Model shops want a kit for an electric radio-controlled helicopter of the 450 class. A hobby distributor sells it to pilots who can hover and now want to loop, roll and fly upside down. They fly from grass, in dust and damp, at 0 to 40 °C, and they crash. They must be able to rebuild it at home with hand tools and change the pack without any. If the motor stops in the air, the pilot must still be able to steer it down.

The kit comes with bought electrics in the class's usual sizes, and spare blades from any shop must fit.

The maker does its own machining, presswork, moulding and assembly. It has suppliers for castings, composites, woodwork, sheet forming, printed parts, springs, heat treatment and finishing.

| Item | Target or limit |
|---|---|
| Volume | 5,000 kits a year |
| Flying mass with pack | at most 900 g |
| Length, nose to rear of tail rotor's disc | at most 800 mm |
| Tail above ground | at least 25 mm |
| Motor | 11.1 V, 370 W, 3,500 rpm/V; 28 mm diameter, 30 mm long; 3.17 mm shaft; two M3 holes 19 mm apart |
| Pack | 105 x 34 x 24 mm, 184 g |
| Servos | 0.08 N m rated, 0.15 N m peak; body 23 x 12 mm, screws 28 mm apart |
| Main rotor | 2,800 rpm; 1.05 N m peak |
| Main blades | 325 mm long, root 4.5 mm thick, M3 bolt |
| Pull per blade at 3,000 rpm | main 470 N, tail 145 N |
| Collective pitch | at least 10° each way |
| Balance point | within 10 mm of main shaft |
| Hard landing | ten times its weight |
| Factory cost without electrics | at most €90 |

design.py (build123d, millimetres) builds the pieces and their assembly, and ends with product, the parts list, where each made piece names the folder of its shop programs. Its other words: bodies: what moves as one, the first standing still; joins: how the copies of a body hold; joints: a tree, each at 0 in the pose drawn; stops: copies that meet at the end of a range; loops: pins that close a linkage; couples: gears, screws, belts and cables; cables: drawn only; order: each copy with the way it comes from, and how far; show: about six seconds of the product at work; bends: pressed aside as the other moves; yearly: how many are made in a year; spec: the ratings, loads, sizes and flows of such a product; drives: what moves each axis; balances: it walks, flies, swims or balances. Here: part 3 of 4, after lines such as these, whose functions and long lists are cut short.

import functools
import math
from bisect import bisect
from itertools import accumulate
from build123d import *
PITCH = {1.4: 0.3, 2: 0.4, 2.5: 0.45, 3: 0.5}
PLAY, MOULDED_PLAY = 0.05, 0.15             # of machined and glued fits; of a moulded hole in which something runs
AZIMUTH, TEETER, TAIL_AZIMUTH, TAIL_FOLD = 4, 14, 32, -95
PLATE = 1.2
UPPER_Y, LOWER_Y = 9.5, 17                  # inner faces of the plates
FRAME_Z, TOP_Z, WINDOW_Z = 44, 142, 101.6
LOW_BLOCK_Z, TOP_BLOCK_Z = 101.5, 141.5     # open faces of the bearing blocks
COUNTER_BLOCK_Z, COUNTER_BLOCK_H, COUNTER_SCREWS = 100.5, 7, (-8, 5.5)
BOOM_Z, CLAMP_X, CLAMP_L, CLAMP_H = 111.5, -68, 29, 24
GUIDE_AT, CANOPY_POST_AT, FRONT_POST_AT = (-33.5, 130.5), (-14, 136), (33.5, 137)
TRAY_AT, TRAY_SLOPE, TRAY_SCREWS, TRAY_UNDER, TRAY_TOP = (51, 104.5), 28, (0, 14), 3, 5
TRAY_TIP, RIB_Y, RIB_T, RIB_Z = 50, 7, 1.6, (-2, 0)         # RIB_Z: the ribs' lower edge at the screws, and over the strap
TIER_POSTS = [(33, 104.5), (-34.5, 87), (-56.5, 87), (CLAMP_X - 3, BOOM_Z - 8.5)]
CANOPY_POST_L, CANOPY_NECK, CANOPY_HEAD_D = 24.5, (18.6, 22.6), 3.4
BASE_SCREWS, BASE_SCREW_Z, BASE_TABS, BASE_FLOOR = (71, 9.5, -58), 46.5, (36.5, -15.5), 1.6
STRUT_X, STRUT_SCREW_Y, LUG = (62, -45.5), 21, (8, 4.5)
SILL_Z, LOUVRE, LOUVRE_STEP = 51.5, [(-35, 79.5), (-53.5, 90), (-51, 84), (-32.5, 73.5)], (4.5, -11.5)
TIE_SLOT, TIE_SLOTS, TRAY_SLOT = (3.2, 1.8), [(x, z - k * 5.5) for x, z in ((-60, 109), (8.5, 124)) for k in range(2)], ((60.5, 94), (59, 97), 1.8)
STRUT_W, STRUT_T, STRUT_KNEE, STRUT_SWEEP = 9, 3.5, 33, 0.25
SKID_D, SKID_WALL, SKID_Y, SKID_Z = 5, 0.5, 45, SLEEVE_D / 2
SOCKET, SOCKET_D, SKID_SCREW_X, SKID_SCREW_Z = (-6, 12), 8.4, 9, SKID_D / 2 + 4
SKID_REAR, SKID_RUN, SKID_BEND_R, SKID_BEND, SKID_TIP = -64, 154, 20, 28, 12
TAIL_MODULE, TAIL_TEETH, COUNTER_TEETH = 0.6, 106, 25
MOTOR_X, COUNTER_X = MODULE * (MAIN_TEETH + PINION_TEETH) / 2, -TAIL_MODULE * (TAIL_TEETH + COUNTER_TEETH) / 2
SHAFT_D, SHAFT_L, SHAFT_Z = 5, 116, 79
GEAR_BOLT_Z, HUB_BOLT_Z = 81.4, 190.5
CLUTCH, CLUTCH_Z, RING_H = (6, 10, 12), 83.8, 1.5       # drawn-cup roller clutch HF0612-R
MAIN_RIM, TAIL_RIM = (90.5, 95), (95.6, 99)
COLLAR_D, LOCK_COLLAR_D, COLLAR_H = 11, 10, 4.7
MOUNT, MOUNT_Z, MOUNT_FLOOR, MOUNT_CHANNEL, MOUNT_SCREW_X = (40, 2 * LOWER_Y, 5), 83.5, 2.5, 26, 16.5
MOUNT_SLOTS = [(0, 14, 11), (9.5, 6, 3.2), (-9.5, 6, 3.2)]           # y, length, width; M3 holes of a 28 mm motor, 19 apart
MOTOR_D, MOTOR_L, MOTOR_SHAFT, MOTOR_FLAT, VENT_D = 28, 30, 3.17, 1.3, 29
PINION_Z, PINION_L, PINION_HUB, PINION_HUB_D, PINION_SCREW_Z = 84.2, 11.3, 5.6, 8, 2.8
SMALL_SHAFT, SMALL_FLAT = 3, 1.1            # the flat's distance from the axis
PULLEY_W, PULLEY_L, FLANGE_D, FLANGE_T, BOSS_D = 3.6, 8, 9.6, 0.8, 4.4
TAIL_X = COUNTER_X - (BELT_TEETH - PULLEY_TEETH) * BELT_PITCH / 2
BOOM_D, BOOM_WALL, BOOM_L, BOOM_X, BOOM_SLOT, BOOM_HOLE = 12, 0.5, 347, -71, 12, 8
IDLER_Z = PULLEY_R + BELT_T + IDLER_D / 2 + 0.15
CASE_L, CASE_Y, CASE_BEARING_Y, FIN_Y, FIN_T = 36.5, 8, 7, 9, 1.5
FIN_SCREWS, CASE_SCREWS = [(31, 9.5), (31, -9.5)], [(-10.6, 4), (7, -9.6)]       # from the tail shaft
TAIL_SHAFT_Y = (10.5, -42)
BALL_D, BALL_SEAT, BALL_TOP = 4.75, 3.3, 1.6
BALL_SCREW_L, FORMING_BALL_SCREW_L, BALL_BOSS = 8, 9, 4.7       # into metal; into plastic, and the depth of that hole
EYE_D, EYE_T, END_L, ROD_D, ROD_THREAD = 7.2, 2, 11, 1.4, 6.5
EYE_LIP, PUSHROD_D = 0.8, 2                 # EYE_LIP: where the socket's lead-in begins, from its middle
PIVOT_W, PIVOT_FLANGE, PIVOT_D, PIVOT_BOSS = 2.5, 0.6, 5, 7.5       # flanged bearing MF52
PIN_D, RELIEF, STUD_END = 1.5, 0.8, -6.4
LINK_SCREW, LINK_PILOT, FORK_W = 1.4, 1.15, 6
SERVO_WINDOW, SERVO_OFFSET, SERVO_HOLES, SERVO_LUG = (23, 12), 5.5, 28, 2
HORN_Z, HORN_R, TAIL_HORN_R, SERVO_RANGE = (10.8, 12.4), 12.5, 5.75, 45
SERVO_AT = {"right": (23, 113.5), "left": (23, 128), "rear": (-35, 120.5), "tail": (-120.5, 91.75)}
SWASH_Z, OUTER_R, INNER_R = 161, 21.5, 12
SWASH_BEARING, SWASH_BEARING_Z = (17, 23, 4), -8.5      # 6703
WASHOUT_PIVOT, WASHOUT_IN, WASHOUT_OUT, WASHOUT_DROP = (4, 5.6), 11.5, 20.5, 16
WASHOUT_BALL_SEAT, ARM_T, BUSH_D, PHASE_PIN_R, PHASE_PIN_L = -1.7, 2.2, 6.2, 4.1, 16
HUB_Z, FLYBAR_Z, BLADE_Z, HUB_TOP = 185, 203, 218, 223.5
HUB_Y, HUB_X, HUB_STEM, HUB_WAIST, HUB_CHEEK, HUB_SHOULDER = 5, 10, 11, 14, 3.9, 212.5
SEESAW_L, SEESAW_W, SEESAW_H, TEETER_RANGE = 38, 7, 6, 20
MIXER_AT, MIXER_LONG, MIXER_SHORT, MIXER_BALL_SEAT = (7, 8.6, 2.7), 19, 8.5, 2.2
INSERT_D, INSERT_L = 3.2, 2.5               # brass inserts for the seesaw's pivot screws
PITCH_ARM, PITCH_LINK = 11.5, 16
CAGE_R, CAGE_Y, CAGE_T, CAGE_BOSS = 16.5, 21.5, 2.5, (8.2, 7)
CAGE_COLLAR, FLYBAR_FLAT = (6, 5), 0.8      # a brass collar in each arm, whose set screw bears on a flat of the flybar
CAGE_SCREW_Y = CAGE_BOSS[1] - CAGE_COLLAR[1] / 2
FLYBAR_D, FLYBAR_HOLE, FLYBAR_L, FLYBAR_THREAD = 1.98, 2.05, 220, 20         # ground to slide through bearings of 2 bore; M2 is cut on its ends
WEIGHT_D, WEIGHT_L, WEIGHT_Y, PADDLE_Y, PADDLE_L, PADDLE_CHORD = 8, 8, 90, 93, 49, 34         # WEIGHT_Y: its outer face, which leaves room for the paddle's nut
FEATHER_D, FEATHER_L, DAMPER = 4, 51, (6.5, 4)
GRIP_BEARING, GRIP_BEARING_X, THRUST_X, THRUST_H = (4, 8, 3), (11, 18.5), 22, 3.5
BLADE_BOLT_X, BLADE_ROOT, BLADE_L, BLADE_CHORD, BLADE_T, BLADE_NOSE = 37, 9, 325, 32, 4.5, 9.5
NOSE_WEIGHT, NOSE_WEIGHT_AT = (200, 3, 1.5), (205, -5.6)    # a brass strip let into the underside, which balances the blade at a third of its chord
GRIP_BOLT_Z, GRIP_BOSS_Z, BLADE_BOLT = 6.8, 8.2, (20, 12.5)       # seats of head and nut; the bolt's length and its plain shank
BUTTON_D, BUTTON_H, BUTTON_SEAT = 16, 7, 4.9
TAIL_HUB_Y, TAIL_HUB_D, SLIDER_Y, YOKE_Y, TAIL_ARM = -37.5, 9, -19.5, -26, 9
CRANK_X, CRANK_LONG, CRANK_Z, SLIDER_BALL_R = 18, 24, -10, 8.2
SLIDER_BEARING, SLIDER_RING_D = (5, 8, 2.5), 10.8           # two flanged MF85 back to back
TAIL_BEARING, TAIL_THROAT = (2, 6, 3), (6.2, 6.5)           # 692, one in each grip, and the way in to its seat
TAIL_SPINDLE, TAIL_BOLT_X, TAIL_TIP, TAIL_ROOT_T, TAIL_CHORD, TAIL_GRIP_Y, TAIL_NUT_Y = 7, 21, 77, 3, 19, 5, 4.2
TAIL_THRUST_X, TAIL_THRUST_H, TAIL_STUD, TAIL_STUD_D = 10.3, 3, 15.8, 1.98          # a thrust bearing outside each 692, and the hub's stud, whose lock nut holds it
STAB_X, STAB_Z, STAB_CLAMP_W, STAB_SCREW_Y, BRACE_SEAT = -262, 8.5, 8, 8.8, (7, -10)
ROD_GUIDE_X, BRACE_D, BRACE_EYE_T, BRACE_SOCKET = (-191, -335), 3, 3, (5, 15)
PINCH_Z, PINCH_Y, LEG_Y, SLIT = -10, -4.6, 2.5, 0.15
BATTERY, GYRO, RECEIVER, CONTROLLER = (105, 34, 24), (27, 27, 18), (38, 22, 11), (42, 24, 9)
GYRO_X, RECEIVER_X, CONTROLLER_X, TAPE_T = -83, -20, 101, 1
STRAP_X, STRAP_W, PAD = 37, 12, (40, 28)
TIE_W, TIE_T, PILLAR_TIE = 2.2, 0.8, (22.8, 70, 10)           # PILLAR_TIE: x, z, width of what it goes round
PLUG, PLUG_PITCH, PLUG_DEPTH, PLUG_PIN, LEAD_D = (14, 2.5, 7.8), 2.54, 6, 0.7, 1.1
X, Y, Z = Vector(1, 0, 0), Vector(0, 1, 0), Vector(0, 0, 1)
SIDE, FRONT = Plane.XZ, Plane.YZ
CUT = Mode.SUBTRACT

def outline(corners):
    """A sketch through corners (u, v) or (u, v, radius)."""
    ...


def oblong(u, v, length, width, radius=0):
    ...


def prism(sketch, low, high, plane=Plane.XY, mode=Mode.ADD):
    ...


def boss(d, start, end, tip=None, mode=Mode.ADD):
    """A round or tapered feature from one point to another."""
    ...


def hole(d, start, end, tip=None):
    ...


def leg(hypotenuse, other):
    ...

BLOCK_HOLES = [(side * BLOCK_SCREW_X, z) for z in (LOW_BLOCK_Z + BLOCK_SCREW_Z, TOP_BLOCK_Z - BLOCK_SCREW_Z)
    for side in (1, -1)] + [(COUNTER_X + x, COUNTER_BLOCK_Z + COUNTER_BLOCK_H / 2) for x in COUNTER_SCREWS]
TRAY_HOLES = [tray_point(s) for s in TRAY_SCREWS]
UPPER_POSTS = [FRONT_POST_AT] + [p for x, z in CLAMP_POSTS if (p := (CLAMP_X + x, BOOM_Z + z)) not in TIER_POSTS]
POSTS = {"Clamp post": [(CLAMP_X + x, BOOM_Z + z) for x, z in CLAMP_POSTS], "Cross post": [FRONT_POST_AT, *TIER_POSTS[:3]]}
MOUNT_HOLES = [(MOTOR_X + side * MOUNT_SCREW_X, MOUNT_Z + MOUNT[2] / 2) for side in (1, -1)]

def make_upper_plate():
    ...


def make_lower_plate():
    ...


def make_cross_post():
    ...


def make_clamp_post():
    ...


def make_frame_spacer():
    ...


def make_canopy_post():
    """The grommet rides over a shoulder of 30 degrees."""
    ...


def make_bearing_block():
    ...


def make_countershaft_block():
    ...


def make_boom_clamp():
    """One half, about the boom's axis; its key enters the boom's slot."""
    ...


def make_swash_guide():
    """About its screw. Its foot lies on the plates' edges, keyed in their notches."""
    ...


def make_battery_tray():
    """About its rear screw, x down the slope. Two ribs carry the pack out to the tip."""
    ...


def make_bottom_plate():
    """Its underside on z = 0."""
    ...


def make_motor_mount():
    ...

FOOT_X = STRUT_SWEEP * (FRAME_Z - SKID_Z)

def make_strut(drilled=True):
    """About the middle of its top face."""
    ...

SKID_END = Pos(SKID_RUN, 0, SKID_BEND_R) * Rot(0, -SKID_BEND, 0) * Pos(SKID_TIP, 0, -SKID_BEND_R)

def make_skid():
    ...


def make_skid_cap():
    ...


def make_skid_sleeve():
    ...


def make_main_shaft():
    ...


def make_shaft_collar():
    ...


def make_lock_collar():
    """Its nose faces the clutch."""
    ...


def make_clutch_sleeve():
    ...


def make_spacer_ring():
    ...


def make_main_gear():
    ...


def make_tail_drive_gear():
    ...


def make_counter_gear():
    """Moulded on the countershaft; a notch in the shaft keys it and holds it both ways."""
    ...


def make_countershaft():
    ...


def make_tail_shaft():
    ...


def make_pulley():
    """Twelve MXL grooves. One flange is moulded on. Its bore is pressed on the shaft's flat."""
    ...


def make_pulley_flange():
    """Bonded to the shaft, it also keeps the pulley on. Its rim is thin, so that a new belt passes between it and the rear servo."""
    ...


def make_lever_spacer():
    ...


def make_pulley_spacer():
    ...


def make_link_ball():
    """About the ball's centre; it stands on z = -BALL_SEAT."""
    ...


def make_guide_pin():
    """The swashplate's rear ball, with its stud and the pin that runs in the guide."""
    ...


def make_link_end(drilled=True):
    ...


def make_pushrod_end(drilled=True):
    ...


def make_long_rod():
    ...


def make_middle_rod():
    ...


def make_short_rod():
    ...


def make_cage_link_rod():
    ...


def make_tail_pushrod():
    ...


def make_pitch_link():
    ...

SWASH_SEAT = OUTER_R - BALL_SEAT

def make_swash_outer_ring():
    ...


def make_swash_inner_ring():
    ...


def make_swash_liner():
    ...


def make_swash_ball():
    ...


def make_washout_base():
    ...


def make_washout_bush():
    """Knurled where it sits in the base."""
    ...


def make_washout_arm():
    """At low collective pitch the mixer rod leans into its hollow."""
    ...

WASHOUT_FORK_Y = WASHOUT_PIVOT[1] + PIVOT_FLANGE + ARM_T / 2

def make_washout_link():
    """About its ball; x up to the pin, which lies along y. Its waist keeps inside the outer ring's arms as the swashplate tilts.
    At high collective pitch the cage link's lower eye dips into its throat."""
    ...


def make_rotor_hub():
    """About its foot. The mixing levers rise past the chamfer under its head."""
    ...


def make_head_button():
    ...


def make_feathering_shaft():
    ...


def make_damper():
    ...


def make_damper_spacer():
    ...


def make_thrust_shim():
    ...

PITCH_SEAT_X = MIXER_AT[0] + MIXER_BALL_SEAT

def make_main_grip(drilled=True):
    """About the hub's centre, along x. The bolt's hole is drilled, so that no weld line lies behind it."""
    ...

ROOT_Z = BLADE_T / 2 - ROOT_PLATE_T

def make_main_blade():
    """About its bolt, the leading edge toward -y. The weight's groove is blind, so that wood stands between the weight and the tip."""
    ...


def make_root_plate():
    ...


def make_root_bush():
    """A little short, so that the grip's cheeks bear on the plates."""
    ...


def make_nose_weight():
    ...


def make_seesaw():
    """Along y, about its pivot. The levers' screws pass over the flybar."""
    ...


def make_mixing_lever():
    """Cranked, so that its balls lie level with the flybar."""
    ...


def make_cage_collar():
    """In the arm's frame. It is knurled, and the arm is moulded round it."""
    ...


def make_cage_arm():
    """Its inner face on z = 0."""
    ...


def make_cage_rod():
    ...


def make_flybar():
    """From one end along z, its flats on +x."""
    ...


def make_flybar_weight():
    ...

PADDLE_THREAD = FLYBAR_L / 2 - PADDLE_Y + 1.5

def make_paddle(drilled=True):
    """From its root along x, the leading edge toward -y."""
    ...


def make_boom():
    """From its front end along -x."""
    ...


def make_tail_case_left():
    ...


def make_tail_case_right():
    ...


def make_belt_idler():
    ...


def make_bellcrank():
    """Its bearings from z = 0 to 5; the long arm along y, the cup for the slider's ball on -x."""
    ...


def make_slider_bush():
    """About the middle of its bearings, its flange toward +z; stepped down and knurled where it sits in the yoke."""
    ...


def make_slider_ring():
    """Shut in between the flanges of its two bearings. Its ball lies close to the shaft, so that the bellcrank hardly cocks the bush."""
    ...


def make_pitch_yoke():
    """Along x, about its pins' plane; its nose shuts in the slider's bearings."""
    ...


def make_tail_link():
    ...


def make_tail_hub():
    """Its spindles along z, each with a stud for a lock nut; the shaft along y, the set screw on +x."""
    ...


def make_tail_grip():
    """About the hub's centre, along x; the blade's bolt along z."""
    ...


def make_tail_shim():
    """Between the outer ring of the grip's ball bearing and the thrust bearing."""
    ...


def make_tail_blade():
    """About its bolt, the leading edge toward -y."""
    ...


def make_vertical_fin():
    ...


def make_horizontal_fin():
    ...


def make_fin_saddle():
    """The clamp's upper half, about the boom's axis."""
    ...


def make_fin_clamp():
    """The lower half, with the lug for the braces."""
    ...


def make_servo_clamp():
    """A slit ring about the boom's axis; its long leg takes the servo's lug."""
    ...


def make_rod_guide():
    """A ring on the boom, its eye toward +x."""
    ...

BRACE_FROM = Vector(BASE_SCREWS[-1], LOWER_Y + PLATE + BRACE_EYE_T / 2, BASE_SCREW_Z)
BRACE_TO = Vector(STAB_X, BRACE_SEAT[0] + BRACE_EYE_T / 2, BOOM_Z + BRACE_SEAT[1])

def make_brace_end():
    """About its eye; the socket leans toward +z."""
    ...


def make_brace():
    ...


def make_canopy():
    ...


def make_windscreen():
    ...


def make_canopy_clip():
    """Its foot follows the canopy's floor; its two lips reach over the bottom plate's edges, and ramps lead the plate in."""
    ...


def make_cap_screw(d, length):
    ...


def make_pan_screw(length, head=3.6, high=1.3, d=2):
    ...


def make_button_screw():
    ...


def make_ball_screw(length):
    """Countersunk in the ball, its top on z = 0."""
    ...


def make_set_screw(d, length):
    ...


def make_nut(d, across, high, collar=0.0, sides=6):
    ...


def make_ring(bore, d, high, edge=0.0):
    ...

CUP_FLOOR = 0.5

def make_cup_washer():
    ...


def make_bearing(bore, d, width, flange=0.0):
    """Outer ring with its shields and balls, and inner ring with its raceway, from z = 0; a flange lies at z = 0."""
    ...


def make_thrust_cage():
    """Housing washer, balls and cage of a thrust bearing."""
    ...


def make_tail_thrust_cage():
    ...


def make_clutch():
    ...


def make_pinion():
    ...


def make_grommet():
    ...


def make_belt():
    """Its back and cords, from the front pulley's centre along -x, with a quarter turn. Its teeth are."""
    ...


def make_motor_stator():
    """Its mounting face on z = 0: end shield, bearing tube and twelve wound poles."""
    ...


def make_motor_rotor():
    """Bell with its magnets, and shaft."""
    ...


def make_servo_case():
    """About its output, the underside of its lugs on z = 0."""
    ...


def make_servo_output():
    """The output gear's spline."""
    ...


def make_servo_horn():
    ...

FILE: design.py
def plug_pins(x0, x1, y, z, mode=Mode.ADD):
    for k in (-1, 0, 1):
        boss(PLUG_PIN, (x0, y, z + k * PLUG_PITCH), (x1, y, z + k * PLUG_PITCH), mode=mode)


def cased(size, edge):
    prism(outline(oblong(0, 0, *size[:2], edge)), 0, size[2])


def make_battery():
    with BuildPart() as pack:
        prism(outline(oblong(0, BATTERY[2] / 2, *BATTERY[1:], 2)), 0, BATTERY[0], FRONT)
        fillet(pack.faces().filter_by(Axis.X).edges(), 1.5)
    return pack.part


def make_strap():
    """Round the pack and the tray's ribs, in the tray's frame."""
    top, half = TRAY_TOP + TAPE_T + BATTERY[2], BATTERY[1] / 2
    side = lambda t: [(half + t, top + t, 2 + t), (half + t, TRAY_TOP + 0.5 - t / 2, 1), (14.8 + t / 2, TRAY_UNDER - t, 0.3), (RIB_Y + RIB_T / 2 + t / 4, RIB_Z[1] - t, 0.3)]
    loop = lambda t: outline(side(t) + [(-y, z, r) for y, z, r in side(t)[::-1]])
    with BuildPart() as strap:
        prism(loop(1), -STRAP_W / 2, STRAP_W / 2, FRONT)
        prism(loop(0), -STRAP_W / 2, STRAP_W / 2, FRONT, CUT)
    return strap.part


def make_cable_tie(length, width):
    """Drawn tight round that outline, its head on the +y side, near the +x end."""
    with BuildPart() as tie:
        prism(outline(oblong(0, 0, length + 2 * TIE_T, width + 2 * TIE_T, TIE_T)), -TIE_W / 2, TIE_W / 2)
        prism(outline(oblong(length / 2 - 1.5, width / 2 + 1.6, 3.6, 3, 0.4)), -1.9, 1.9)
        prism(outline(oblong(0, 0, length, width)), -2, 2, mode=CUT)
    return tie.part


def make_tape(length, width):
    with BuildPart() as tape:
        cased((length, width, TAPE_T), 1)
    return tape.part


def make_gyro():
    with BuildPart() as gyro:
        cased(GYRO, 2)
        fillet(gyro.faces().sort_by(Axis.Z)[-1].edges(), 1.2)
        prism(outline(oblong(0, GYRO[2] / 2, PLUG[1] + 0.04, PLUG[2] + 0.04)), -GYRO[0] / 2, PLUG_DEPTH - GYRO[0] / 2, FRONT, CUT)
        for x in (-6, 6):
            hole(3.5, (x, -GYRO[1] / 2, 6), (x, 1 - GYRO[1] / 2, 6))           # delay and limit trimmers
    return gyro.part


def make_receiver():
    with BuildPart() as receiver:
        cased(RECEIVER, 1.5)
        prism(outline(oblong(0, RECEIVER[2] / 2, 6 * PLUG_PITCH, PLUG[2] + 0.04)), RECEIVER[0] / 2 - PLUG_DEPTH, RECEIVER[0] / 2, FRONT, CUT)
        for k in range(6):
            plug_pins(RECEIVER[0] / 2 - PLUG_DEPTH, RECEIVER[0] / 2, (k - 2.5) * PLUG_PITCH, RECEIVER[2] / 2)
    return receiver.part


BULLET_Y, BULLET_L, BATTERY_PLUG = (-6, 0, 6), 10, (14, 15.5, 7.6)


def make_speed_controller():
    """Board and heat spreader in shrink sleeve."""
    end, z = CONTROLLER[0] / 2, CONTROLLER[2] / 2
    with BuildPart() as controller:
        prism(outline(oblong(0, z, *CONTROLLER[1:], 2)), -end, end, FRONT)
        prism(outline(oblong(0, z, *BATTERY_PLUG[1:], 1)), end - PLUG_DEPTH, end, FRONT, CUT)
        for y in BULLET_Y:
            hole(3.5, (-end, y, z), (PLUG_DEPTH - end, y, z))
    return controller.part


def make_plug(size, edge, pins=False):
    """From its tip along x; one edge is chamfered as a key."""
    length, w, h = size
    with BuildPart() as plug:
        prism(outline([(-w / 2, -h / 2, edge), (w / 2, -h / 2, edge), (w / 2, h / 2 - h / 5), (w / 2 - min(h / 5, w / 3), h / 2), (-w / 2, h / 2, edge)]), 0, length, FRONT)
        if pins:
            plug_pins(0, PLUG_DEPTH + 1, 0, 0, CUT)
    return plug.part


# Where the pieces stand
def seat(at, way, x=None):
    """A place whose z points along way."""
    return Plane(at, x_dir=x, z_dir=way).location


def spot(place, *point):
    return (place * Pos(*point)).position


def aim(place, way=Z):
    return spot(place, *way) - place.position


def solve(miss, low=-40, high=40):
    """The angle between low and high at which miss is zero."""
    for _ in range(40):
        middle = (low + high) / 2
        low, high = (middle, high) if miss(low) * miss(middle) > 0 else (low, middle)
    return low


def apart(a, b):
    return (a.position - b.position).length


SIDES, FLIP, HALF_TURNS = (-1, 1), Rot(180, 0, 0), (Rot(0, 0, 0), Rot(0, 0, 180))       # right, then left
UPPER_FACE, LOWER_FACE = UPPER_Y + PLATE, LOWER_Y + PLATE


def on_sides(holes, y):
    return [seat((x, side * y, z), Y * side, X) for side in SIDES for x, z in holes]


TRAY = Pos(TRAY_AT[0], 0, TRAY_AT[1]) * Rot(0, TRAY_SLOPE, 0)
BLOCKS = [Pos(0, 0, LOW_BLOCK_Z), Pos(0, 0, TOP_BLOCK_Z) * FLIP]
STRUTS = [Pos(x, 0, FRAME_Z) for x in STRUT_X]
SKIDS = [Pos(SKID_REAR, side * SKID_Y, SKID_Z) for side in SIDES]
SKID_CAPS = [skid * end for skid in SKIDS for end in (Rot(0, -90, 0), SKID_END * Rot(0, 90, 0))]
SKID_SLEEVES = [seat((x + FOOT_X + end + 0.25 * way, side * SKID_Y, SKID_Z), X * way) for side in SIDES for x, end, way in zip(STRUT_X, SOCKET[::-1], (1, -1))]
MOTOR = Pos(MOTOR_X, 0, MOUNT_Z)
MOTOR_SCREWS = [MOTOR * Pos(0, y, MOUNT_FLOOR) for y, _, _ in MOUNT_SLOTS[1:]]
COUNTER = Pos(COUNTER_X, 0, 0) * Rot(0, 0, 180 - AZIMUTH * TAIL_TEETH / COUNTER_TEETH)
TAIL = Pos(TAIL_X, 0, BOOM_Z)
STAB = Pos(STAB_X, 0, BOOM_Z)
SERVO_CLAMPS = [Pos(SERVO_AT["tail"][0] + SERVO_OFFSET + side * SERVO_HOLES / 2, 0, BOOM_Z) for side in (1, -1)]

ROTOR = Rot(0, 0, AZIMUTH)
SWASH = Pos(0, 0, SWASH_Z)
radial = lambda r, angle: Rot(0, 0, angle) * Pos(r, 0, 0) * Rot(0, 90, 0)
inner_ball = lambda angle: SWASH * radial(INNER_R, angle)
outer_ball = lambda angle: SWASH * radial(OUTER_R, angle)
seesaw = lambda teeter=TEETER: Pos(0, 0, FLYBAR_Z) * Rot(teeter, 0, 0)
mixer = lambda angle, teeter=TEETER: seesaw(teeter) * seat(MIXER_AT, X, Y) * Rot(0, 0, angle)
mixer_ball = lambda lever, x: lever * Pos(x, -MIXER_AT[2], MIXER_BALL_SEAT - BALL_SEAT) * FLIP
grip = lambda pitch: Pos(0, 0, BLADE_Z) * Rot(-pitch, 0, 0)
grip_ball = lambda at: at * seat((PITCH_SEAT_X - BALL_SEAT, PITCH_ARM, 0), -X)
MIXER_ROD = apart(mixer_ball(mixer(0, 0), -MIXER_LONG), inner_ball(270))


def mixer_side(teeter):
    """The lever and the grip of the blade on +x."""
    lever = mixer(solve(lambda a: apart(mixer_ball(mixer(a, teeter), -MIXER_LONG), inner_ball(270)) - MIXER_ROD), teeter)
    pitch = solve(lambda a: apart(grip_ball(grip(a)), mixer_ball(lever, MIXER_SHORT)) - PITCH_LINK)
    return lever, grip(pitch)


MIXERS, GRIPS = zip(*[[ROTOR * turn * place for place in mixer_side(way * TEETER)] for turn, way in zip(HALF_TURNS, (1, -1))])
SEESAW = ROTOR * seesaw()
FLYBAR_ENDS = [SEESAW * turn * seat((0, 0, 0), Y, -X) for turn in HALF_TURNS]
CAGE_RODS = [SEESAW * turn * seat((-CAGE_R, 0, 0), Y) for turn in HALF_TURNS]
SPINDLE_ENDS = [ROTOR * turn * seat((0, 0, BLADE_Z), X) for turn in HALF_TURNS]
BLADES = [at * Pos(BLADE_BOLT_X, 0, 0) for at in GRIPS]

washout_ball = lambda arm: arm * Pos(-WASHOUT_OUT, 0, WASHOUT_BALL_SEAT - BALL_SEAT) * FLIP
washout_pin = lambda arm: arm * Pos(WASHOUT_IN, 0, PIVOT_FLANGE + ARM_T / 2)
WASHOUT = ROTOR * Pos(0, 0, SWASH_Z + leg(WASHOUT_DROP, WASHOUT_PIVOT[0] + WASHOUT_IN - INNER_R))
WASHOUT_ARMS = [turn * WASHOUT * seat((*WASHOUT_PIVOT, 0), Y, X) for turn in HALF_TURNS]
WASHOUT_PINS = [washout_pin(arm) for arm in WASHOUT_ARMS]
WASHOUT_LINKS = [seat(ball, aim(pin).cross(up) * -1, up) * FLIP for pin, angle in zip(WASHOUT_PINS, (0, 180))
                 for ball in [(ROTOR * inner_ball(angle)).position] for up in [(spot(pin, 0, 0, -WASHOUT_FORK_Y) - ball).normalized()]]
WASHOUT_LINKS = [link * FLIP if aim(link, Y).dot(aim(pin)) > 0 else link for link, pin in zip(WASHOUT_LINKS, WASHOUT_PINS)]

# Servos: the side that the output points to, the y of the lugs' underside, the swashplate's arm
SERVO_SIDES = {"right": (-1, -UPPER_FACE, 300), "left": (1, UPPER_FACE, 60), "rear": (1, -UPPER_FACE - SERVO_LUG, 180), "tail": (-1, LEG_Y + SERVO_LUG, None)}
SERVOS = {name: seat((SERVO_AT[name][0], y, SERVO_AT[name][1]), Y * side, X) for name, (side, y, _) in SERVO_SIDES.items()}


def horn_ball(name, horn):
    if name in ("right", "left"):
        return horn * Pos(HORN_R, 0, HORN_Z[0] - BALL_SEAT) * FLIP
    return horn * Pos(TAIL_HORN_R if name == "tail" else HORN_R, 0, HORN_Z[1] + BALL_SEAT)


HORN_ANGLES = {"right": 180, "left": 180, "rear": 0, "tail": 90}
HORNS = {name: SERVOS[name] * Rot(0, 0, HORN_ANGLES[name]) for name in SERVOS}
servo_holes = lambda name, z: [SERVOS[name] * Pos(SERVO_OFFSET + side * SERVO_HOLES / 2, 0, z) for side in (1, -1)]

# The tail rotor: x along a blade, z along the shaft toward the left
TAIL_ROTOR = TAIL * Rot(0, TAIL_AZIMUTH, 0) * seat((0, 0, 0), Y, X)
TAIL_GRIPS = [TAIL_ROTOR * Pos(0, 0, TAIL_HUB_Y) * turn for turn in HALF_TURNS]
TAIL_SPINDLES = [at * seat((0, 0, 0), X) for at in TAIL_GRIPS]
TAIL_FOLDS = (TAIL_FOLD, 0)
TAIL_BLADES = [at * Pos(TAIL_BOLT_X, 0, 0) * Rot(0, 0, fold) for at, fold in zip(TAIL_GRIPS, TAIL_FOLDS)]
TAIL_HUB = TAIL_GRIPS[0] * seat((0, 0, 0), X, Y)
TAIL_KEY = TAIL_ROTOR * Rot(0, 0, 90)
YOKE = TAIL_KEY * Pos(0, 0, YOKE_Y)
YOKE_PINS = [YOKE * turn * seat((TAIL_ARM, 0, 0), Y) for turn in HALF_TURNS]
SLIDER_RING = TAIL * seat((0, SLIDER_Y, 0), Y, -Z)
CRANK = TAIL * Pos(CRANK_X, SLIDER_Y, CRANK_Z - 2 * PIVOT_W)

# Link balls: place, body, and whether the screw cuts its own thread
BALLS = {
    **{f"{name} horn": (horn_ball(name, HORNS[name]), f"{name} horn", False) for name in SERVOS},
    **{f"outer {angle}": (outer_ball(angle), "swash outer", False) for angle in (300, 60)},
    **{f"inner {angle}": (ROTOR * inner_ball(angle), "swash inner", False) for angle in (0, 180, 270, 90)},
    **{f"long {k}": (mixer_ball(lever, -MIXER_LONG), f"mixer {k}", True) for k, lever in enumerate(MIXERS, 1)},
    **{f"short {k}": (mixer_ball(lever, MIXER_SHORT), f"mixer {k}", True) for k, lever in enumerate(MIXERS, 1)},
    **{f"grip {k}": (grip_ball(at), f"grip {k}", True) for k, at in enumerate(GRIPS, 1)},
    **{f"washout {k}": (washout_ball(arm), f"washout arm {k}", True) for k, arm in enumerate(WASHOUT_ARMS, 1)},
    **{f"tail grip {k}": (at * seat((0, TAIL_ARM, 0), -X), f"tail grip {k}", True) for k, at in enumerate(TAIL_GRIPS, 1)},
    "crank": (CRANK * Pos(0, CRANK_LONG, PIVOT_FLANGE - BALL_SEAT) * FLIP, "bellcrank", True),
}
SOCKETS = {**{key: ball[:2] for key, ball in BALLS.items()}, "outer 180": (outer_ball(180), "swash outer"),
    **{f"cage {k}": (at, "flybar") for k, at in enumerate(CAGE_RODS, 1)}}

# Rods: the balls that each joins, and its piece
RODS = {"right rod": ("right horn", "outer 300", "Long rod"), "mixer rod 1": ("inner 270", "long 1", "Middle rod"), "mixer rod 2": ("inner 90", "long 2", "Middle rod"),
        "rear rod": ("rear horn", "outer 180", "Middle rod"), "left rod": ("left horn", "outer 60", "Short rod"),
        "cage link 1": ("washout 1", "cage 1", "Cage link rod"), "cage link 2": ("washout 2", "cage 2", "Cage link rod"), "pushrod": ("tail horn", "crank", "Tail pushrod")}


def link_end(a, b, squared_to=None):
    """On ball a, pointing at ball b."""
    along = (SOCKETS[b][0].position - SOCKETS[a][0].position).normalized()
    axis = aim(SOCKETS[a][0]) if squared_to is None else squared_to
    return seat(SOCKETS[a][0].position, axis - along * axis.dot(along), along)


def rod_places(piece):
    return [seat((p + q) / 2, q - p) for a, b, kind in RODS.values() if kind == piece for p, q in [(SOCKETS[a][0].position, SOCKETS[b][0].position)]]


LINK_ENDS = [link_end(*pair) for a, b, _ in RODS.values() for pair in ((a, b), (b, a))]
PITCH_LINKS = [link_end(f"short {k}", f"grip {k}") for k in (1, 2)]
TAIL_LINKS = [seat(BALLS[f"tail grip {k}"][0].position, aim(at, X), Y) for k, at in enumerate(TAIL_GRIPS, 1)]


def rod_guide(x):
    p, q = BALLS["tail horn"][0].position, BALLS["crank"][0].position
    centre = Vector(x, 0, BOOM_Z)
    return seat(centre, X, p + (q - p) * ((x - p.X) / (q - p).X) - centre)


def brace_end(a, b, side):
    a, b = (Vector(p.X, side * p.Y, p.Z) for p in (a, b))
    return seat(a, Y * math.copysign(1, (b - a).Y), Vector((b - a).X, 0, (b - a).Z))


BRACE_ENDS = [brace_end(*pair, side) for side in SIDES for pair in ((BRACE_FROM, BRACE_TO), (BRACE_TO, BRACE_FROM))]
BRACES = [seat((a.position + b.position) / 2, b.position - a.position) for a, b in (BRACE_ENDS[:2], BRACE_ENDS[2:])]

# Ball bearings: place, the copy that holds the outer ring, its body, the inner ring's body
boss_pair = lambda at, host, outer, inner: [(at, host, outer, inner), (at * Pos(0, 0, 2 * PIVOT_W) * FLIP, host, outer, inner)]

BEARINGS = {
    "Main bearing": [(at, f"Bearing block-{k}", "frame", "rotor") for k, at in enumerate(BLOCKS, 1)],
    "Shaft bearing": [(Pos(COUNTER_X, 0, z) * turn, "Countershaft block-1", "frame", "countershaft")
        for z, turn in ((COUNTER_BLOCK_Z, Rot(0, 0, 0)), (COUNTER_BLOCK_Z + COUNTER_BLOCK_H, FLIP))]
                     + [(TAIL * seat((0, side * CASE_BEARING_Y, 0), Y * side), f"Tail case {name}-1", "frame", "tail rotor") for side, name in zip(SIDES, ("right", "left"))],
    "Swash bearing": [(SWASH * Pos(0, 0, SWASH_BEARING_Z + SWASH_BEARING[2]) * FLIP, "Swash outer ring-1", "swash outer", "swash inner")],
    "Grip bearing": [(at * seat((x + GRIP_BEARING[2] * (way < 0), 0, 0), X * way), f"Main grip-{k}", f"grip {k}", "rotor") for k, at in enumerate(GRIPS, 1)
        for x, way in zip(GRIP_BEARING_X, (1, -1))],
    "Slider bearing": boss_pair(SLIDER_RING * Pos(0, 0, -SLIDER_BEARING[2]), "Slider ring-1", "slider ring", "slider"),
    "Pivot bearing": [*[(ROTOR * turn * seat((HUB_CHEEK + PIVOT_W, 0, FLYBAR_Z), -X), "Rotor hub-1", "rotor", "seesaw") for turn in HALF_TURNS],
                      *[(end * Pos(0, 0, SEESAW_L / 2 + PIVOT_FLANGE) * FLIP, "Seesaw-1", "seesaw", "flybar") for end in FLYBAR_ENDS],
                      *[b for k, at in enumerate(MIXERS, 1) for b in boss_pair(at, f"Mixing lever-{k}", f"mixer {k}", "seesaw")],
                      *[b for k, at in enumerate(WASHOUT_ARMS, 1) for b in boss_pair(at, f"Washout arm-{k}", f"washout arm {k}", "washout")],
                      *boss_pair(CRANK, "Bellcrank-1", "bellcrank", "frame")],
    "Tail grip bearing": [(at * seat((TAIL_SPINDLE + TAIL_BEARING[2], 0, 0), -X), f"Tail grip-{k}", f"tail grip {k}", "tail rotor") for k, at in enumerate(TAIL_GRIPS, 1)],
}

# Screws, nuts and washers: for each piece, its uses as (name, body, places)
lifted = lambda places, z: [at * Pos(0, 0, z) for at in places]
CUPS = {"blocks": on_sides(BLOCK_HOLES + TRAY_HOLES, UPPER_FACE), "guide": on_sides([GUIDE_AT], UPPER_FACE), "posts": on_sides(UPPER_POSTS, UPPER_FACE),
    "tiers": on_sides(TIER_POSTS, LOWER_FACE),
        "mount": on_sides(MOUNT_HOLES, LOWER_FACE), "base": on_sides([(x, BASE_SCREW_Z) for x in BASE_SCREWS[:2]], LOWER_FACE),
            "brace": on_sides([(BASE_SCREWS[2], BASE_SCREW_Z)], LOWER_FACE + BRACE_EYE_T)}
cupped = lambda use: (use, "frame", lifted(CUPS[use], CUP_FLOOR))
cross = lambda z, y: [ROTOR * seat((0, y, z), Y)]
FASTENERS = {
    "Cup washer": [(use, "frame", places) for use, places in CUPS.items()],
    "Frame screw 2x7": [cupped("blocks"), cupped("guide"), cupped("base"), ("pinch", "frame", [at * seat((0, LEG_Y, PINCH_Z), Y) for at in SERVO_CLAMPS]),
        ("tail servo", "frame", [at * FLIP for at in servo_holes("tail", 0)])],
    "Frame screw 2x10": [cupped("brace")],
    "Cap screw M2x6": [cupped("posts"), cupped("mount"), ("canopy posts", "frame", [at * FLIP for at in on_sides([CANOPY_POST_AT], UPPER_Y)])],
    "Cap screw M2x8": [("button", "rotor", [Pos(0, 0, HUB_TOP + BUTTON_SEAT)])],
    "Cap screw M2x12": [("gears", "rotor", cross(GEAR_BOLT_Z, LOCK_COLLAR_D / 2)), ("hub", "rotor", cross(HUB_BOLT_Z, HUB_Y)),
                        *[(f"blade {k}", f"tail grip {k}", [at * Pos(TAIL_BOLT_X, 0, -TAIL_GRIP_Y) * FLIP]) for k, at in enumerate(TAIL_GRIPS, 1)]],
    "Cap screw M2x14": [cupped("tiers")],
    "Cap screw M3x6": [("motor", "frame", lifted(MOTOR_SCREWS, 0.5))],
    "Blade bolt": [(f"blade {k}", f"grip {k}", [at * Pos(0, 0, GRIP_BOLT_Z)]) for k, at in enumerate(BLADES, 1)],
    "Spindle screw": [("spindle", "rotor", lifted(SPINDLE_ENDS, FEATHER_L / 2 + 0.5))],
    "Pan screw M2x6": [*[(f"{name} lugs", "frame", servo_holes(name, SERVO_LUG)) for name in ("right", "left")],
                       ("rear lugs", "frame", [at * FLIP for at in servo_holes("rear", 0)]),
                       ("cage", "flybar", [end * Pos(x, 0, CAGE_Y + CAGE_T) for end in FLYBAR_ENDS for x in (CAGE_R, -CAGE_R)]),
                       *[(name, f"{name} horn", [at * Pos(0, 0, HORN_Z[1])]) for name, at in HORNS.items()]],
    "Pan screw M2x5": [("seesaw", "seesaw", [at * FLIP for at, *_ in BEARINGS["Pivot bearing"][:2]])],
    "Insert": [("seesaw", "seesaw", [ROTOR * turn * seat((HUB_CHEEK - INSERT_L, 0, FLYBAR_Z), X) for turn in HALF_TURNS])],
    "Forming screw 2x8": [("struts", "frame", [at * Pos(0, side * STRUT_SCREW_Y, -STRUT_T) * FLIP for at in STRUTS for side in SIDES]),
                          ("case", "frame", [TAIL * seat((x, 4, z), Y) for x, z in CASE_SCREWS]),
                          ("braces", "frame", on_sides([(BRACE_TO.X, BRACE_TO.Z)], BRACE_SEAT[0] + BRACE_EYE_T))],
    "Forming screw 2x9": [("washout", "washout", lifted(WASHOUT_ARMS, 2 * PIVOT_W))],
    "Forming screw 2x10": [("crank", "frame", [CRANK * FLIP])],
    "Forming screw 2x14": [("mixers", "seesaw", lifted(MIXERS, 2 * PIVOT_W))],
    "Forming screw 2x16": [("fin", "frame", [TAIL * seat((x, FIN_Y + FIN_T, z), Y) for x, z in FIN_SCREWS]),
        ("stab", "frame", [STAB * Pos(0, side * STAB_SCREW_Y, STAB_Z + FIN_T) for side in SIDES])],
    "Set screw M2x4": [("skids", "frame", [Pos(x + FOOT_X + SKID_SCREW_X, side * SKID_Y, SKID_Z + SKID_SCREW_Z) for side in SIDES for x in STRUT_X])],
    "Set screw M3x3": [("collar", "rotor", [ROTOR * seat((0, -SHAFT_D / 2 - 3, TOP_BLOCK_Z + 2.5), -Y)]),
                       ("weights", "flybar", [end * seat((0, FLYBAR_D / 2 + 3, WEIGHT_Y - WEIGHT_L / 2), Y) for end in FLYBAR_ENDS]),
                       ("cage", "flybar", [end * seat((0, FLYBAR_FLAT + 3, CAGE_Y + CAGE_SCREW_Y), Y) for end in FLYBAR_ENDS]),
                       ("pinion", "motor", [Pos(MOTOR_X, 0, PINION_Z + PINION_SCREW_Z) * seat((MOTOR_FLAT + 3, 0, 0), X)]),
                       ("tail hub", "tail rotor", [TAIL_HUB * seat((SMALL_FLAT + 3, 0, 0), X)])],
    "Ball screw": [(key, body, [at * Pos(0, 0, BALL_TOP)]) for key, (at, body, cuts) in BALLS.items() if not cuts],
    "Forming ball screw": [(key, body, [at * Pos(0, 0, BALL_TOP)]) for key, (at, body, cuts) in BALLS.items() if cuts],
    # square, so that a corner stops against the servo's case and no spanner is needed
    "Servo nut": [*[(name, "frame", [at * FLIP for at in servo_holes(name, -PLATE)]) for name in ("right", "left")], ("rear", "frame", servo_holes("rear", SERVO_LUG + PLATE))],
    "Nut M2": [*[(name, f"{name} horn", [BALLS[f"{name} horn"][0] * Pos(0, 0, HORN_Z[0] - HORN_Z[1] - BALL_SEAT) * FLIP]) for name in SERVOS],
               ("gears", "rotor", [at * FLIP for at in cross(GEAR_BOLT_Z, -LOCK_COLLAR_D / 2)]), ("hub", "rotor", [at * FLIP for at in cross(HUB_BOLT_Z, -HUB_Y)]),
               ("paddles", "flybar", [end * Pos(0, 0, PADDLE_Y - 1.6) for end in FLYBAR_ENDS])],
    "Tail blade nut": [*[(f"blade {k}", f"tail grip {k}", [at * Pos(TAIL_BOLT_X, 0, TAIL_NUT_Y)]) for k, at in enumerate(TAIL_GRIPS, 1)],
                       ("spindles", "tail rotor", lifted(TAIL_SPINDLES, TAIL_THRUST_X + TAIL_THRUST_H))],
    "Blade nut": [(f"blade {k}", f"grip {k}", [at * Pos(0, 0, -GRIP_BOLT_Z) * FLIP]) for k, at in enumerate(BLADES, 1)],
    "Washer M3": [("motor", "frame", MOTOR_SCREWS)],
    "Spindle washer": [("spindle", "rotor", lifted(SPINDLE_ENDS, FEATHER_L / 2))],
    "Link pin": [(f"washout {k}", f"washout link {k}", [at * Pos(0, 0, -FORK_W / 2)]) for k, at in enumerate(WASHOUT_PINS, 1)],
    "Link screw": [("yoke", "slider", lifted(YOKE_PINS, FORK_W / 2))],
    "Phasing pin": [("hub", "rotor", [ROTOR * Pos(side * PHASE_PIN_R, 0, HUB_Z + 4) * FLIP for side in SIDES])],
}


def each(name, piece):
    return [at * piece for _, _, places in FASTENERS[name] for at in places]


def rings(name, piece):
    return [at * piece for at, *_ in BEARINGS[name]]


# Electrics
TAPES = {"gyro": Pos(GYRO_X, 0, BOOM_Z + CLAMP_H / 2), "receiver": Pos(RECEIVER_X, 0, FRAME_Z + BASE_FLOOR), "controller": Pos(CONTROLLER_X, 0, FRAME_Z + BASE_FLOOR)}
UNITS = {name: at * Pos(0, 0, TAPE_T) for name, at in TAPES.items()}
PLUGS = [UNITS["receiver"] * Pos(RECEIVER[0] / 2 - PLUG_DEPTH, (k - 2.5) * PLUG_PITCH, RECEIVER[2] / 2)
    for k in range(6)] + [UNITS["gyro"] * Pos(PLUG_DEPTH - GYRO[0] / 2, 0, GYRO[2] / 2) * Rot(0, 0, 180)]
BULLETS = [UNITS["controller"] * seat((PLUG_DEPTH - CONTROLLER[0] / 2, y, CONTROLLER[2] / 2), -X) for y in BULLET_Y]
POWER_PLUG = UNITS["controller"] * Pos(CONTROLLER[0] / 2 - PLUG_DEPTH, 0, CONTROLLER[2] / 2)
PACK = TRAY * Pos(-2, 0, TRAY_TOP + TAPE_T)
SLOT_TIE = (TIE_SLOTS[0][1] - TIE_SLOTS[1][1] - TIE_SLOT[1], PLATE + 3.2 * LEAD_D)          # round the web between the slots, and three leads
SLOT_TIE_AT = (Vector(*TIE_SLOTS[0]) + Vector(*TIE_SLOTS[1])) / 2
RAIL_TIE_Y = (VENT_D / 2 - PLAY, LOWER_FACE + 3.2 * LEAD_D)                                 # through the motor's vent, round the left sill and the throttle lead
PILLAR_TIES = [seat((PILLAR_TIE[0], side * (LOWER_FACE + LOWER_Y + 1.2 * LEAD_D) / 2, PILLAR_TIE[1]), Z * side, X) for side in SIDES]

if __name__ == "__main__":
    main_outer, main_inner = make_bearing(SHAFT_D, 11, 5)
    shaft_outer, shaft_inner = make_bearing(SMALL_SHAFT, 8, 3)
    swash_outer, swash_inner = make_bearing(*SWASH_BEARING)
    grip_outer, grip_inner = make_bearing(*GRIP_BEARING)
    slider_outer, slider_inner = make_bearing(*SLIDER_BEARING, PIVOT_FLANGE)
    pivot_outer, pivot_inner = make_bearing(2, PIVOT_D, PIVOT_W, PIVOT_FLANGE)
    tail_outer, tail_inner = make_bearing(*TAIL_BEARING)
    several = lambda piece, places: [at * piece for at in places]
    plates = lambda y: [SIDE.offset(offset).location for offset in (y, -y - PLATE)]
    pulleys = [COUNTER * Pos(0, 0, BOOM_Z), TAIL_KEY]
    assembly = Compound(children=[
        *several(make_upper_plate(), plates(UPPER_Y)),  # Upper plate
        *several(make_lower_plate(), plates(LOWER_Y)),  # Lower plate
        *several(make_cross_post(), [seat((x, 0, z), Y) for x, z in POSTS["Cross post"]]),  # Cross post
        *several(make_clamp_post(), [seat((x, 0, z), Y) for x, z in POSTS["Clamp post"]]),  # Clamp post
        *several(make_frame_spacer(), on_sides(TIER_POSTS, UPPER_FACE)),  # Frame spacer
        *several(make_canopy_post(), on_sides([CANOPY_POST_AT], UPPER_FACE)),  # Canopy post
        *several(make_bearing_block(), BLOCKS),  # Bearing block
        Pos(COUNTER_X, 0, COUNTER_BLOCK_Z) * make_countershaft_block(),  # Countershaft block-1
        *several(make_boom_clamp(), [Pos(CLAMP_X, 0, BOOM_Z) * Rot(angle, 0, 0) for angle in (180, 0)]),  # Boom clamp
        Pos(GUIDE_AT[0], 0, GUIDE_AT[1]) * make_swash_guide(),  # Swash guide-1
        TRAY * make_battery_tray(),  # Battery tray-1
        Pos(0, 0, FRAME_Z) * make_bottom_plate(),  # Bottom plate-1
        MOTOR * make_motor_mount(),  # Motor mount-1
        *several(make_strut(), STRUTS),  # Strut
        *several(make_skid(), SKIDS),  # Skid
        *several(make_skid_cap(), SKID_CAPS),  # Skid cap
        *several(make_skid_sleeve(), SKID_SLEEVES),  # Skid sleeve
        MOTOR * make_motor_stator(),  # Motor stator-1
        MOTOR * make_motor_rotor(),  # Motor rotor-1
        Pos(MOTOR_X, 0, PINION_Z) * make_pinion(),  # Pinion-1
        ROTOR * Pos(0, 0, SHAFT_Z) * make_main_shaft(),  # Main shaft-1
        ROTOR * Pos(0, 0, TOP_BLOCK_Z) * make_shaft_collar(),  # Shaft collar-1
        ROTOR * Pos(0, 0, SHAFT_Z) * make_clutch_sleeve(),  # Clutch sleeve-1
        ROTOR * Pos(0, 0, CLUTCH_Z - PLAY) * FLIP * make_lock_collar(),  # Lock collar-1
        Pos(0, 0, CLUTCH_Z) * make_clutch(),  # One-way clutch-1
        Pos(0, 0, CLUTCH_Z + CLUTCH[2]) * make_spacer_ring(),  # Spacer ring-1
        Pos(0, 0, MAIN_RIM[0]) * make_main_gear(),  # Main gear-1
        ROTOR * Pos(0, 0, TAIL_RIM[0]) * make_tail_drive_gear(),  # Tail drive gear-1
        COUNTER * Pos(0, 0, TAIL_RIM[0]) * make_countershaft(),  # Countershaft-1
        COUNTER * Pos(0, 0, TAIL_RIM[0]) * make_counter_gear(),  # Counter gear-1
        *several(make_pulley(), pulleys),  # Pulley
        *several(make_pulley_flange(), lifted(pulleys, PULLEY_W / 2)),  # Pulley flange
        Pos(COUNTER_X, 0, BOOM_Z) * make_belt(),  # Belt-1
        *several(make_servo_case(), SERVOS.values()),  # Servo case
        *several(make_servo_output(), HORNS.values()),  # Servo output
        *several(make_servo_horn(), HORNS.values()),  # Servo horn
        SWASH * make_swash_outer_ring(),  # Swash outer ring-1
        ROTOR * SWASH * make_swash_inner_ring(),  # Swash inner ring-1
        SWASH * make_swash_liner(),  # Swash liner-1
        SWASH * make_swash_ball(),  # Swash ball-1
        outer_ball(180) * make_guide_pin(),  # Guide pin-1
        WASHOUT * make_washout_base(),  # Washout base-1
        WASHOUT * make_washout_bush(),  # Washout bush-1
        *several(make_washout_arm(), WASHOUT_ARMS),  # Washout arm
        *several(make_washout_link(), WASHOUT_LINKS),  # Washout link
        ROTOR * Pos(0, 0, HUB_Z) * make_rotor_hub(),  # Rotor hub-1
        Pos(0, 0, HUB_TOP) * make_head_button(),  # Head button-1
        SPINDLE_ENDS[0] * make_feathering_shaft(),  # Feathering shaft-1
        *several(make_damper(), lifted(SPINDLE_ENDS, HUB_X - DAMPER[1])),  # Damper
        *several(make_damper_spacer(), lifted(SPINDLE_ENDS, HUB_X)),  # Damper spacer
        *several(make_thrust_shim(), lifted(SPINDLE_ENDS, GRIP_BEARING_X[1] + GRIP_BEARING[2])),  # Thrust shim
        *several(make_thrust_cage(), lifted(SPINDLE_ENDS, THRUST_X)),  # Thrust cage
        *several(make_ring(FEATHER_D, 7.8, 1), lifted(SPINDLE_ENDS, THRUST_X + THRUST_H - 1)),  # Thrust race
        *several(make_main_grip(), GRIPS),  # Main grip
        *several(make_main_blade(), BLADES),  # Main blade
        *several(make_root_plate(), [at * Pos(0, 0, z) for at in BLADES for z in (ROOT_Z, -BLADE_T / 2)]),  # Root plate
        *several(make_root_bush(), BLADES),  # Root bush
        *several(make_nose_weight(), [at * Pos(*NOSE_WEIGHT_AT, -NOSE_WEIGHT[2] / 2) for at in BLADES]),  # Nose weight
        SEESAW * make_seesaw(),  # Seesaw-1
        *several(make_mixing_lever(), MIXERS),  # Mixing lever
        *several(make_lever_spacer(), lifted(MIXERS, SEESAW_W / 2 - MIXER_AT[0])),  # Lever spacer
        FLYBAR_ENDS[0] * Pos(0, 0, -FLYBAR_L / 2) * Rot(0, 0, 90) * make_flybar(),  # Flybar-1
        *several(make_cage_arm(), lifted(FLYBAR_ENDS, CAGE_Y)),  # Cage arm
        *several(make_cage_collar(), lifted(FLYBAR_ENDS, CAGE_Y)),  # Cage collar
        *several(make_cage_rod(), CAGE_RODS),  # Cage rod
        *several(make_flybar_weight(), [end * Pos(0, 0, WEIGHT_Y - WEIGHT_L) * Rot(0, 0, 90) for end in FLYBAR_ENDS]),  # Flybar weight
        *several(make_paddle(), [SEESAW * turn * seat((0, PADDLE_Y, 0), Z, Y) for turn in HALF_TURNS]),  # Paddle
        *several(make_link_ball(), [at for at, _, _ in BALLS.values()]),  # Link ball
        *several(make_link_end(), LINK_ENDS[:-2]),  # Link end
        *several(make_pushrod_end(), LINK_ENDS[-2:]),  # Pushrod end
        *several(make_long_rod(), rod_places("Long rod")),  # Long rod
        *several(make_middle_rod(), rod_places("Middle rod")),  # Middle rod
        *several(make_short_rod(), rod_places("Short rod")),  # Short rod
        *several(make_cage_link_rod(), rod_places("Cage link rod")),  # Cage link rod
        *several(make_tail_pushrod(), rod_places("Tail pushrod")),  # Tail pushrod
        *several(make_pitch_link(), PITCH_LINKS),  # Pitch link
        Pos(BOOM_X, 0, BOOM_Z) * make_boom(),  # Boom-1
        TAIL * make_tail_case_right(),  # Tail case right-1
        TAIL * make_tail_case_left(),  # Tail case left-1
        TAIL_KEY * Pos(0, 0, TAIL_SHAFT_Y[0]) * FLIP * make_tail_shaft(),  # Tail shaft-1
        *several(make_pulley_spacer(), [TAIL * seat((0, side * PULLEY_L / 2, 0), Y * side) for side in SIDES]),  # Pulley spacer
        TAIL * seat((0, 0, IDLER_Z), Y) * make_belt_idler(),  # Belt idler-1
        TAIL * seat((0, -5, IDLER_Z), Y) * make_ring(0, 2, 10, 0.2),  # Idler pin-1
        CRANK * make_bellcrank(),  # Bellcrank-1
        SLIDER_RING * make_slider_ring(),  # Slider ring-1
        SLIDER_RING * make_slider_bush(),  # Slider bush-1
        YOKE * make_pitch_yoke(),  # Pitch yoke-1
        *several(make_tail_link(), TAIL_LINKS),  # Tail link
        TAIL_HUB * make_tail_hub(),  # Tail hub-1
        *several(make_tail_grip(), TAIL_GRIPS),  # Tail grip
        *several(make_tail_shim(), lifted(TAIL_SPINDLES, TAIL_SPINDLE + TAIL_BEARING[2])),  # Tail shim
        *several(make_tail_thrust_cage(), lifted(TAIL_SPINDLES, TAIL_THRUST_X)),  # Tail thrust cage
        *several(make_ring(2, 5.8, 0.9), lifted(TAIL_SPINDLES, TAIL_THRUST_X + TAIL_THRUST_H - 0.9)),  # Tail thrust race
        *several(make_tail_blade(), TAIL_BLADES),  # Tail blade
        TAIL * SIDE.offset(-FIN_Y - FIN_T).location * make_vertical_fin(),  # Vertical fin-1
        STAB * Pos(0, 0, STAB_Z) * make_horizontal_fin(),  # Horizontal fin-1
        STAB * make_fin_saddle(),  # Fin saddle-1
        STAB * make_fin_clamp(),  # Fin clamp-1
        *several(make_servo_clamp(), SERVO_CLAMPS),  # Servo clamp
        *several(make_rod_guide(), [rod_guide(x) for x in ROD_GUIDE_X]),  # Rod guide
        *several(make_brace(), BRACES),  # Brace
        *several(make_brace_end(), BRACE_ENDS),  # Brace end
        make_canopy(),  # Canopy-1
        make_windscreen(),  # Windscreen-1
        make_canopy_clip(),  # Canopy clip-1
        *several(make_grommet(), on_sides([CANOPY_POST_AT], UPPER_FACE + CANOPY_NECK[0])),  # Grommet
        TRAY * Pos(PAD[0] / 2 + 7, 0, TRAY_TOP) * make_tape(*PAD),  # Battery pad-1
        PACK * make_battery(),  # Battery-1
        TRAY * Pos(STRAP_X, 0, 0) * make_strap(),  # Battery strap-1
        UNITS["gyro"] * make_gyro(),  # Gyro-1
        UNITS["receiver"] * make_receiver(),  # Receiver-1
        UNITS["controller"] * make_speed_controller(),  # Speed controller-1
        *several(make_tape(24, 20), TAPES.values()),  # Foam tape
        *several(make_plug(PLUG, 0, pins=True), PLUGS),  # Servo plug
        *several(make_ring(0, 3.5, BULLET_L, 0.4), BULLETS),  # Bullet plug
        POWER_PLUG * make_plug(BATTERY_PLUG, 1),  # Battery plug-1
        *several(make_cable_tie(PILLAR_TIE[2], PLATE + 1.2 * LEAD_D), PILLAR_TIES),  # Pillar tie
        seat((SLOT_TIE_AT.X, -UPPER_Y - SLOT_TIE[1] / 2, SLOT_TIE_AT.Y), X, Z) * make_cable_tie(*SLOT_TIE),  # Slot tie-1
        seat((MOTOR_X, sum(RAIL_TIE_Y) / 2, (FRAME_Z + SILL_Z) / 2), -X, Z) * make_cable_tie(SILL_Z - FRAME_Z, RAIL_TIE_Y[1] - RAIL_TIE_Y[0]),  # Rail tie-1
        *rings("Main bearing", main_outer),  # Main bearing outer
        *rings("Main bearing", main_inner),  # Main bearing inner
        *rings("Shaft bearing", shaft_outer),  # Shaft bearing outer
        *rings("Shaft bearing", shaft_inner),  # Shaft bearing inner
        *rings("Swash bearing", swash_outer),  # Swash bearing outer
        *rings("Swash bearing", swash_inner),  # Swash bearing inner
        *rings("Grip bearing", grip_outer),  # Grip bearing outer
        *rings("Grip bearing", grip_inner),  # Grip bearing inner
        *rings("Slider bearing", slider_outer),  # Slider bearing outer
        *rings("Slider bearing", slider_inner),  # Slider bearing inner
        *rings("Pivot bearing", pivot_outer),  # Pivot bearing outer
        *rings("Pivot bearing", pivot_inner),  # Pivot bearing inner
        *rings("Tail grip bearing", tail_outer),  # Tail grip bearing outer
        *rings("Tail grip bearing", tail_inner),  # Tail grip bearing inner
        *each("Cup washer", make_cup_washer()),  # Cup washer
        *each("Frame screw 2x7", make_cap_screw(2, 7)),  # Frame screw 2x7
        *each("Frame screw 2x10", make_cap_screw(2, 10)),  # Frame screw 2x10
        *each("Cap screw M2x6", make_cap_screw(2, 6)),  # Cap screw M2x6
        *each("Cap screw M2x8", make_cap_screw(2, 8)),  # Cap screw M2x8
        *each("Cap screw M2x12", make_cap_screw(2, 12)),  # Cap screw M2x12
        *each("Cap screw M2x14", make_cap_screw(2, 14)),  # Cap screw M2x14
        *each("Cap screw M3x6", make_cap_screw(3, 6)),  # Cap screw M3x6
        *each("Blade bolt", make_cap_screw(3, BLADE_BOLT[0])),  # Blade bolt
        *each("Spindle screw", make_button_screw()),  # Spindle screw
        *each("Pan screw M2x6", make_pan_screw(6, 4, 1.6)),  # Pan screw M2x6
        *each("Pan screw M2x5", make_pan_screw(5, 4, 1.6)),  # Pan screw M2x5
        *each("Insert", make_ring(2, INSERT_D, INSERT_L, 0.1)),  # Insert
        *each("Forming screw 2x8", make_pan_screw(8)),  # Forming screw 2x8
        *each("Forming screw 2x9", make_pan_screw(9)),  # Forming screw 2x9
        *each("Forming screw 2x10", make_pan_screw(10)),  # Forming screw 2x10
        *each("Forming screw 2x14", make_pan_screw(14)),  # Forming screw 2x14
        *each("Forming screw 2x16", make_pan_screw(16)),  # Forming screw 2x16
        *each("Set screw M2x4", make_set_screw(2, 4)),  # Set screw M2x4
        *each("Set screw M3x3", make_set_screw(3, 3)),  # Set screw M3x3
        *each("Ball screw", make_ball_screw(BALL_SCREW_L)),  # Ball screw
        *each("Forming ball screw", make_ball_screw(FORMING_BALL_SCREW_L)),  # Forming ball screw
        *each("Servo nut", make_nut(2, 4, 1.2, sides=4)),  # Servo nut
        *each("Nut M2", make_nut(2, 4, 1.6)),  # Nut M2
        *each("Tail blade nut", make_nut(2, 4, 1.6, 0.6)),  # Tail blade nut
        *each("Blade nut", make_nut(3, 5.5, 2.4, 1.6)),  # Blade nut
        *each("Washer M3", make_ring(3.2, 7, 0.5)),  # Washer M3
        *each("Spindle washer", make_ring(2.7, 6, 0.5)),  # Spindle washer
        *each("Link pin", make_ring(0, PIN_D, FORK_W, 0.15)),  # Link pin
        *each("Link screw", make_pan_screw(FORK_W, 2.6, 0.9, LINK_SCREW)),  # Link screw
        *each("Phasing pin", make_ring(0, PIN_D, PHASE_PIN_L, 0.15)),  # Phasing pin
    ])


# The product
def xyz(vector):
    return [round(v, 4) for v in vector]


def copies(piece, *numbers):
    return [f"{piece}-{k}" for k in numbers]


def made(material, finish, *names, **more):
    return {name: {"folder": name.lower().replace(" ", "_"), "material": material, "finish": finish, **more} for name in names}


def bought(name, finish, grams=None, **more):
    return {"bought": name, "finish": finish, **({"grams": grams} if grams else {}), **more}


def thread(male, d, start, end, pitch=None):
    return {"male": male, "d": d, "pitch": pitch or PITCH[d], "from": list(start), "to": list(end)}

def forming_screw(head, length, finish, start=0):
    return bought(f"thread-forming screw for plastics, {head}, 2 x {length}", finish, material="steel", threads=[thread(True, 2, (0, 0, start), (0, 0, -length), -0.6)])


def rod_threads(length, d):
    return [thread(True, d, (0, 0, side * length / 2), (0, 0, side * (length / 2 - ROD_THREAD))) for side in (1, -1)]


BLACK, ORANGE, BLUE, ALLOY, STEEL, DARK_STEEL = "black plastic", "#b8501c anodised", "#1b2a6b paint", "aluminium", "stainless steel", "blackened steel"
NYLON, ACETAL, AL, BRASS = "PA6-GF30", "acetal (POM)", "aluminium 6061-T6", "brass C360"
BEARING_NAMES = {"Main bearing": "685ZZ 5x11x5", "Shaft bearing": "MR83ZZ 3x8x3", "Swash bearing": "6703ZZ 17x23x4", "Grip bearing": "MR84ZZ 4x8x3",
    "Slider bearing": "MF85ZZ 5x8x2.5 flanged", "Pivot bearing": "MF52ZZ 2x5x2.5 flanged", "Tail grip bearing": "692ZZ 2x6x3"}
MOTOR_NAME, SERVO_NAME = "brushless outrunner motor 28 mm, 3500 rpm/V, 11.1 V 370 W", "micro servo 9 g, 5 V, 0.15 N m, 0.1 s per 60 deg"
PIECES = {
    **made("aluminium 5052-H32", ORANGE, "Upper plate", "Lower plate"),
    **made(AL, ORANGE, "Boom"),
    **made(AL, ALLOY, "Cross post", "Clamp post", "Frame spacer", "Canopy post", "Motor mount", "Skid", "Shaft collar", "Pulley flange", "Swash inner ring"),
    **made(AL, ALLOY, "Swash outer ring", threads=[thread(False, 2, (-SWASH_SEAT, 0, 0), (3 - SWASH_SEAT, 0, 0))]),
    **made(AL, "black anodised", "Lock collar", "Brace", "Rotor hub", "Head button"),
    **made(NYLON, BLACK, "Bearing block", "Countershaft block", "Boom clamp", "Swash guide", "Battery tray", "Bottom plate", "Washout base", "Washout arm", "Main grip",
        "Seesaw", "Mixing lever", "Cage arm",
           "Tail case right", "Tail case left", "Bellcrank", "Tail grip", "Fin saddle", "Fin clamp"),
    **made("PA6", BLACK, "Strut", "Skid cap", "Vertical fin", "Horizontal fin", "Servo clamp", "Rod guide", "Brace end", "Pitch yoke", "Counter gear"),
    **made("PA6", "#8f948c plastic", "Paddle", threads=[thread(False, 2, (0, 0, 0), (PADDLE_THREAD, 0, 0))]),
    **made("PA6", "#b8902c plastic", "Tail blade"),
    **made(ACETAL, BLACK, "Main gear", "Tail drive gear", "Pulley", "Pitch link", "Tail link", "Belt idler", "Slider ring"),
    **made("ABS", "white plastic", "Canopy clip"),
    # Of the next four only the eye is flexible, a wall of 0.6 to 1.2 that springs over its ball
    **made("PA6", BLACK, "Swash liner", flexible=True),
    **made(ACETAL, BLACK, "Washout link", flexible=True),
    **made(ACETAL, BLACK, "Link end", flexible=True, threads=[thread(False, ROD_D, (END_L, 0, 0), (END_L - ROD_THREAD, 0, 0))]),
    **made(ACETAL, BLACK, "Pushrod end", flexible=True, threads=[thread(False, PUSHROD_D, (END_L, 0, 0), (END_L - ROD_THREAD, 0, 0))]),
    **made("rubber NBR", "black rubber", "Damper", "Skid sleeve"),
    **made(BRASS, "brass", "Spacer ring", "Pulley spacer", "Lever spacer", "Swash ball", "Washout bush", "Damper spacer", "Thrust shim", "Tail shim", "Slider bush", "Cage collar",
        "Root bush", "Nose weight"),
    **made(BRASS, "chrome", "Link ball", "Flybar weight"),
    **made("aluminium 7075-T6", ALLOY, "Cage rod"),
    **made("stainless steel 420", STEEL, "Main shaft", "Countershaft", "Tail shaft"),
    **made("alloy steel 42CrMo4", "steel", "Feathering shaft"),
    **made("bearing steel 100Cr6", "steel", "Clutch sleeve"),
    **made("stainless steel 303", STEEL, "Tail hub", threads=[thread(True, 2, (0, 0, side * TAIL_STUD), (0, 0, side * (TAIL_STUD - 2.8))) for side in SIDES]),
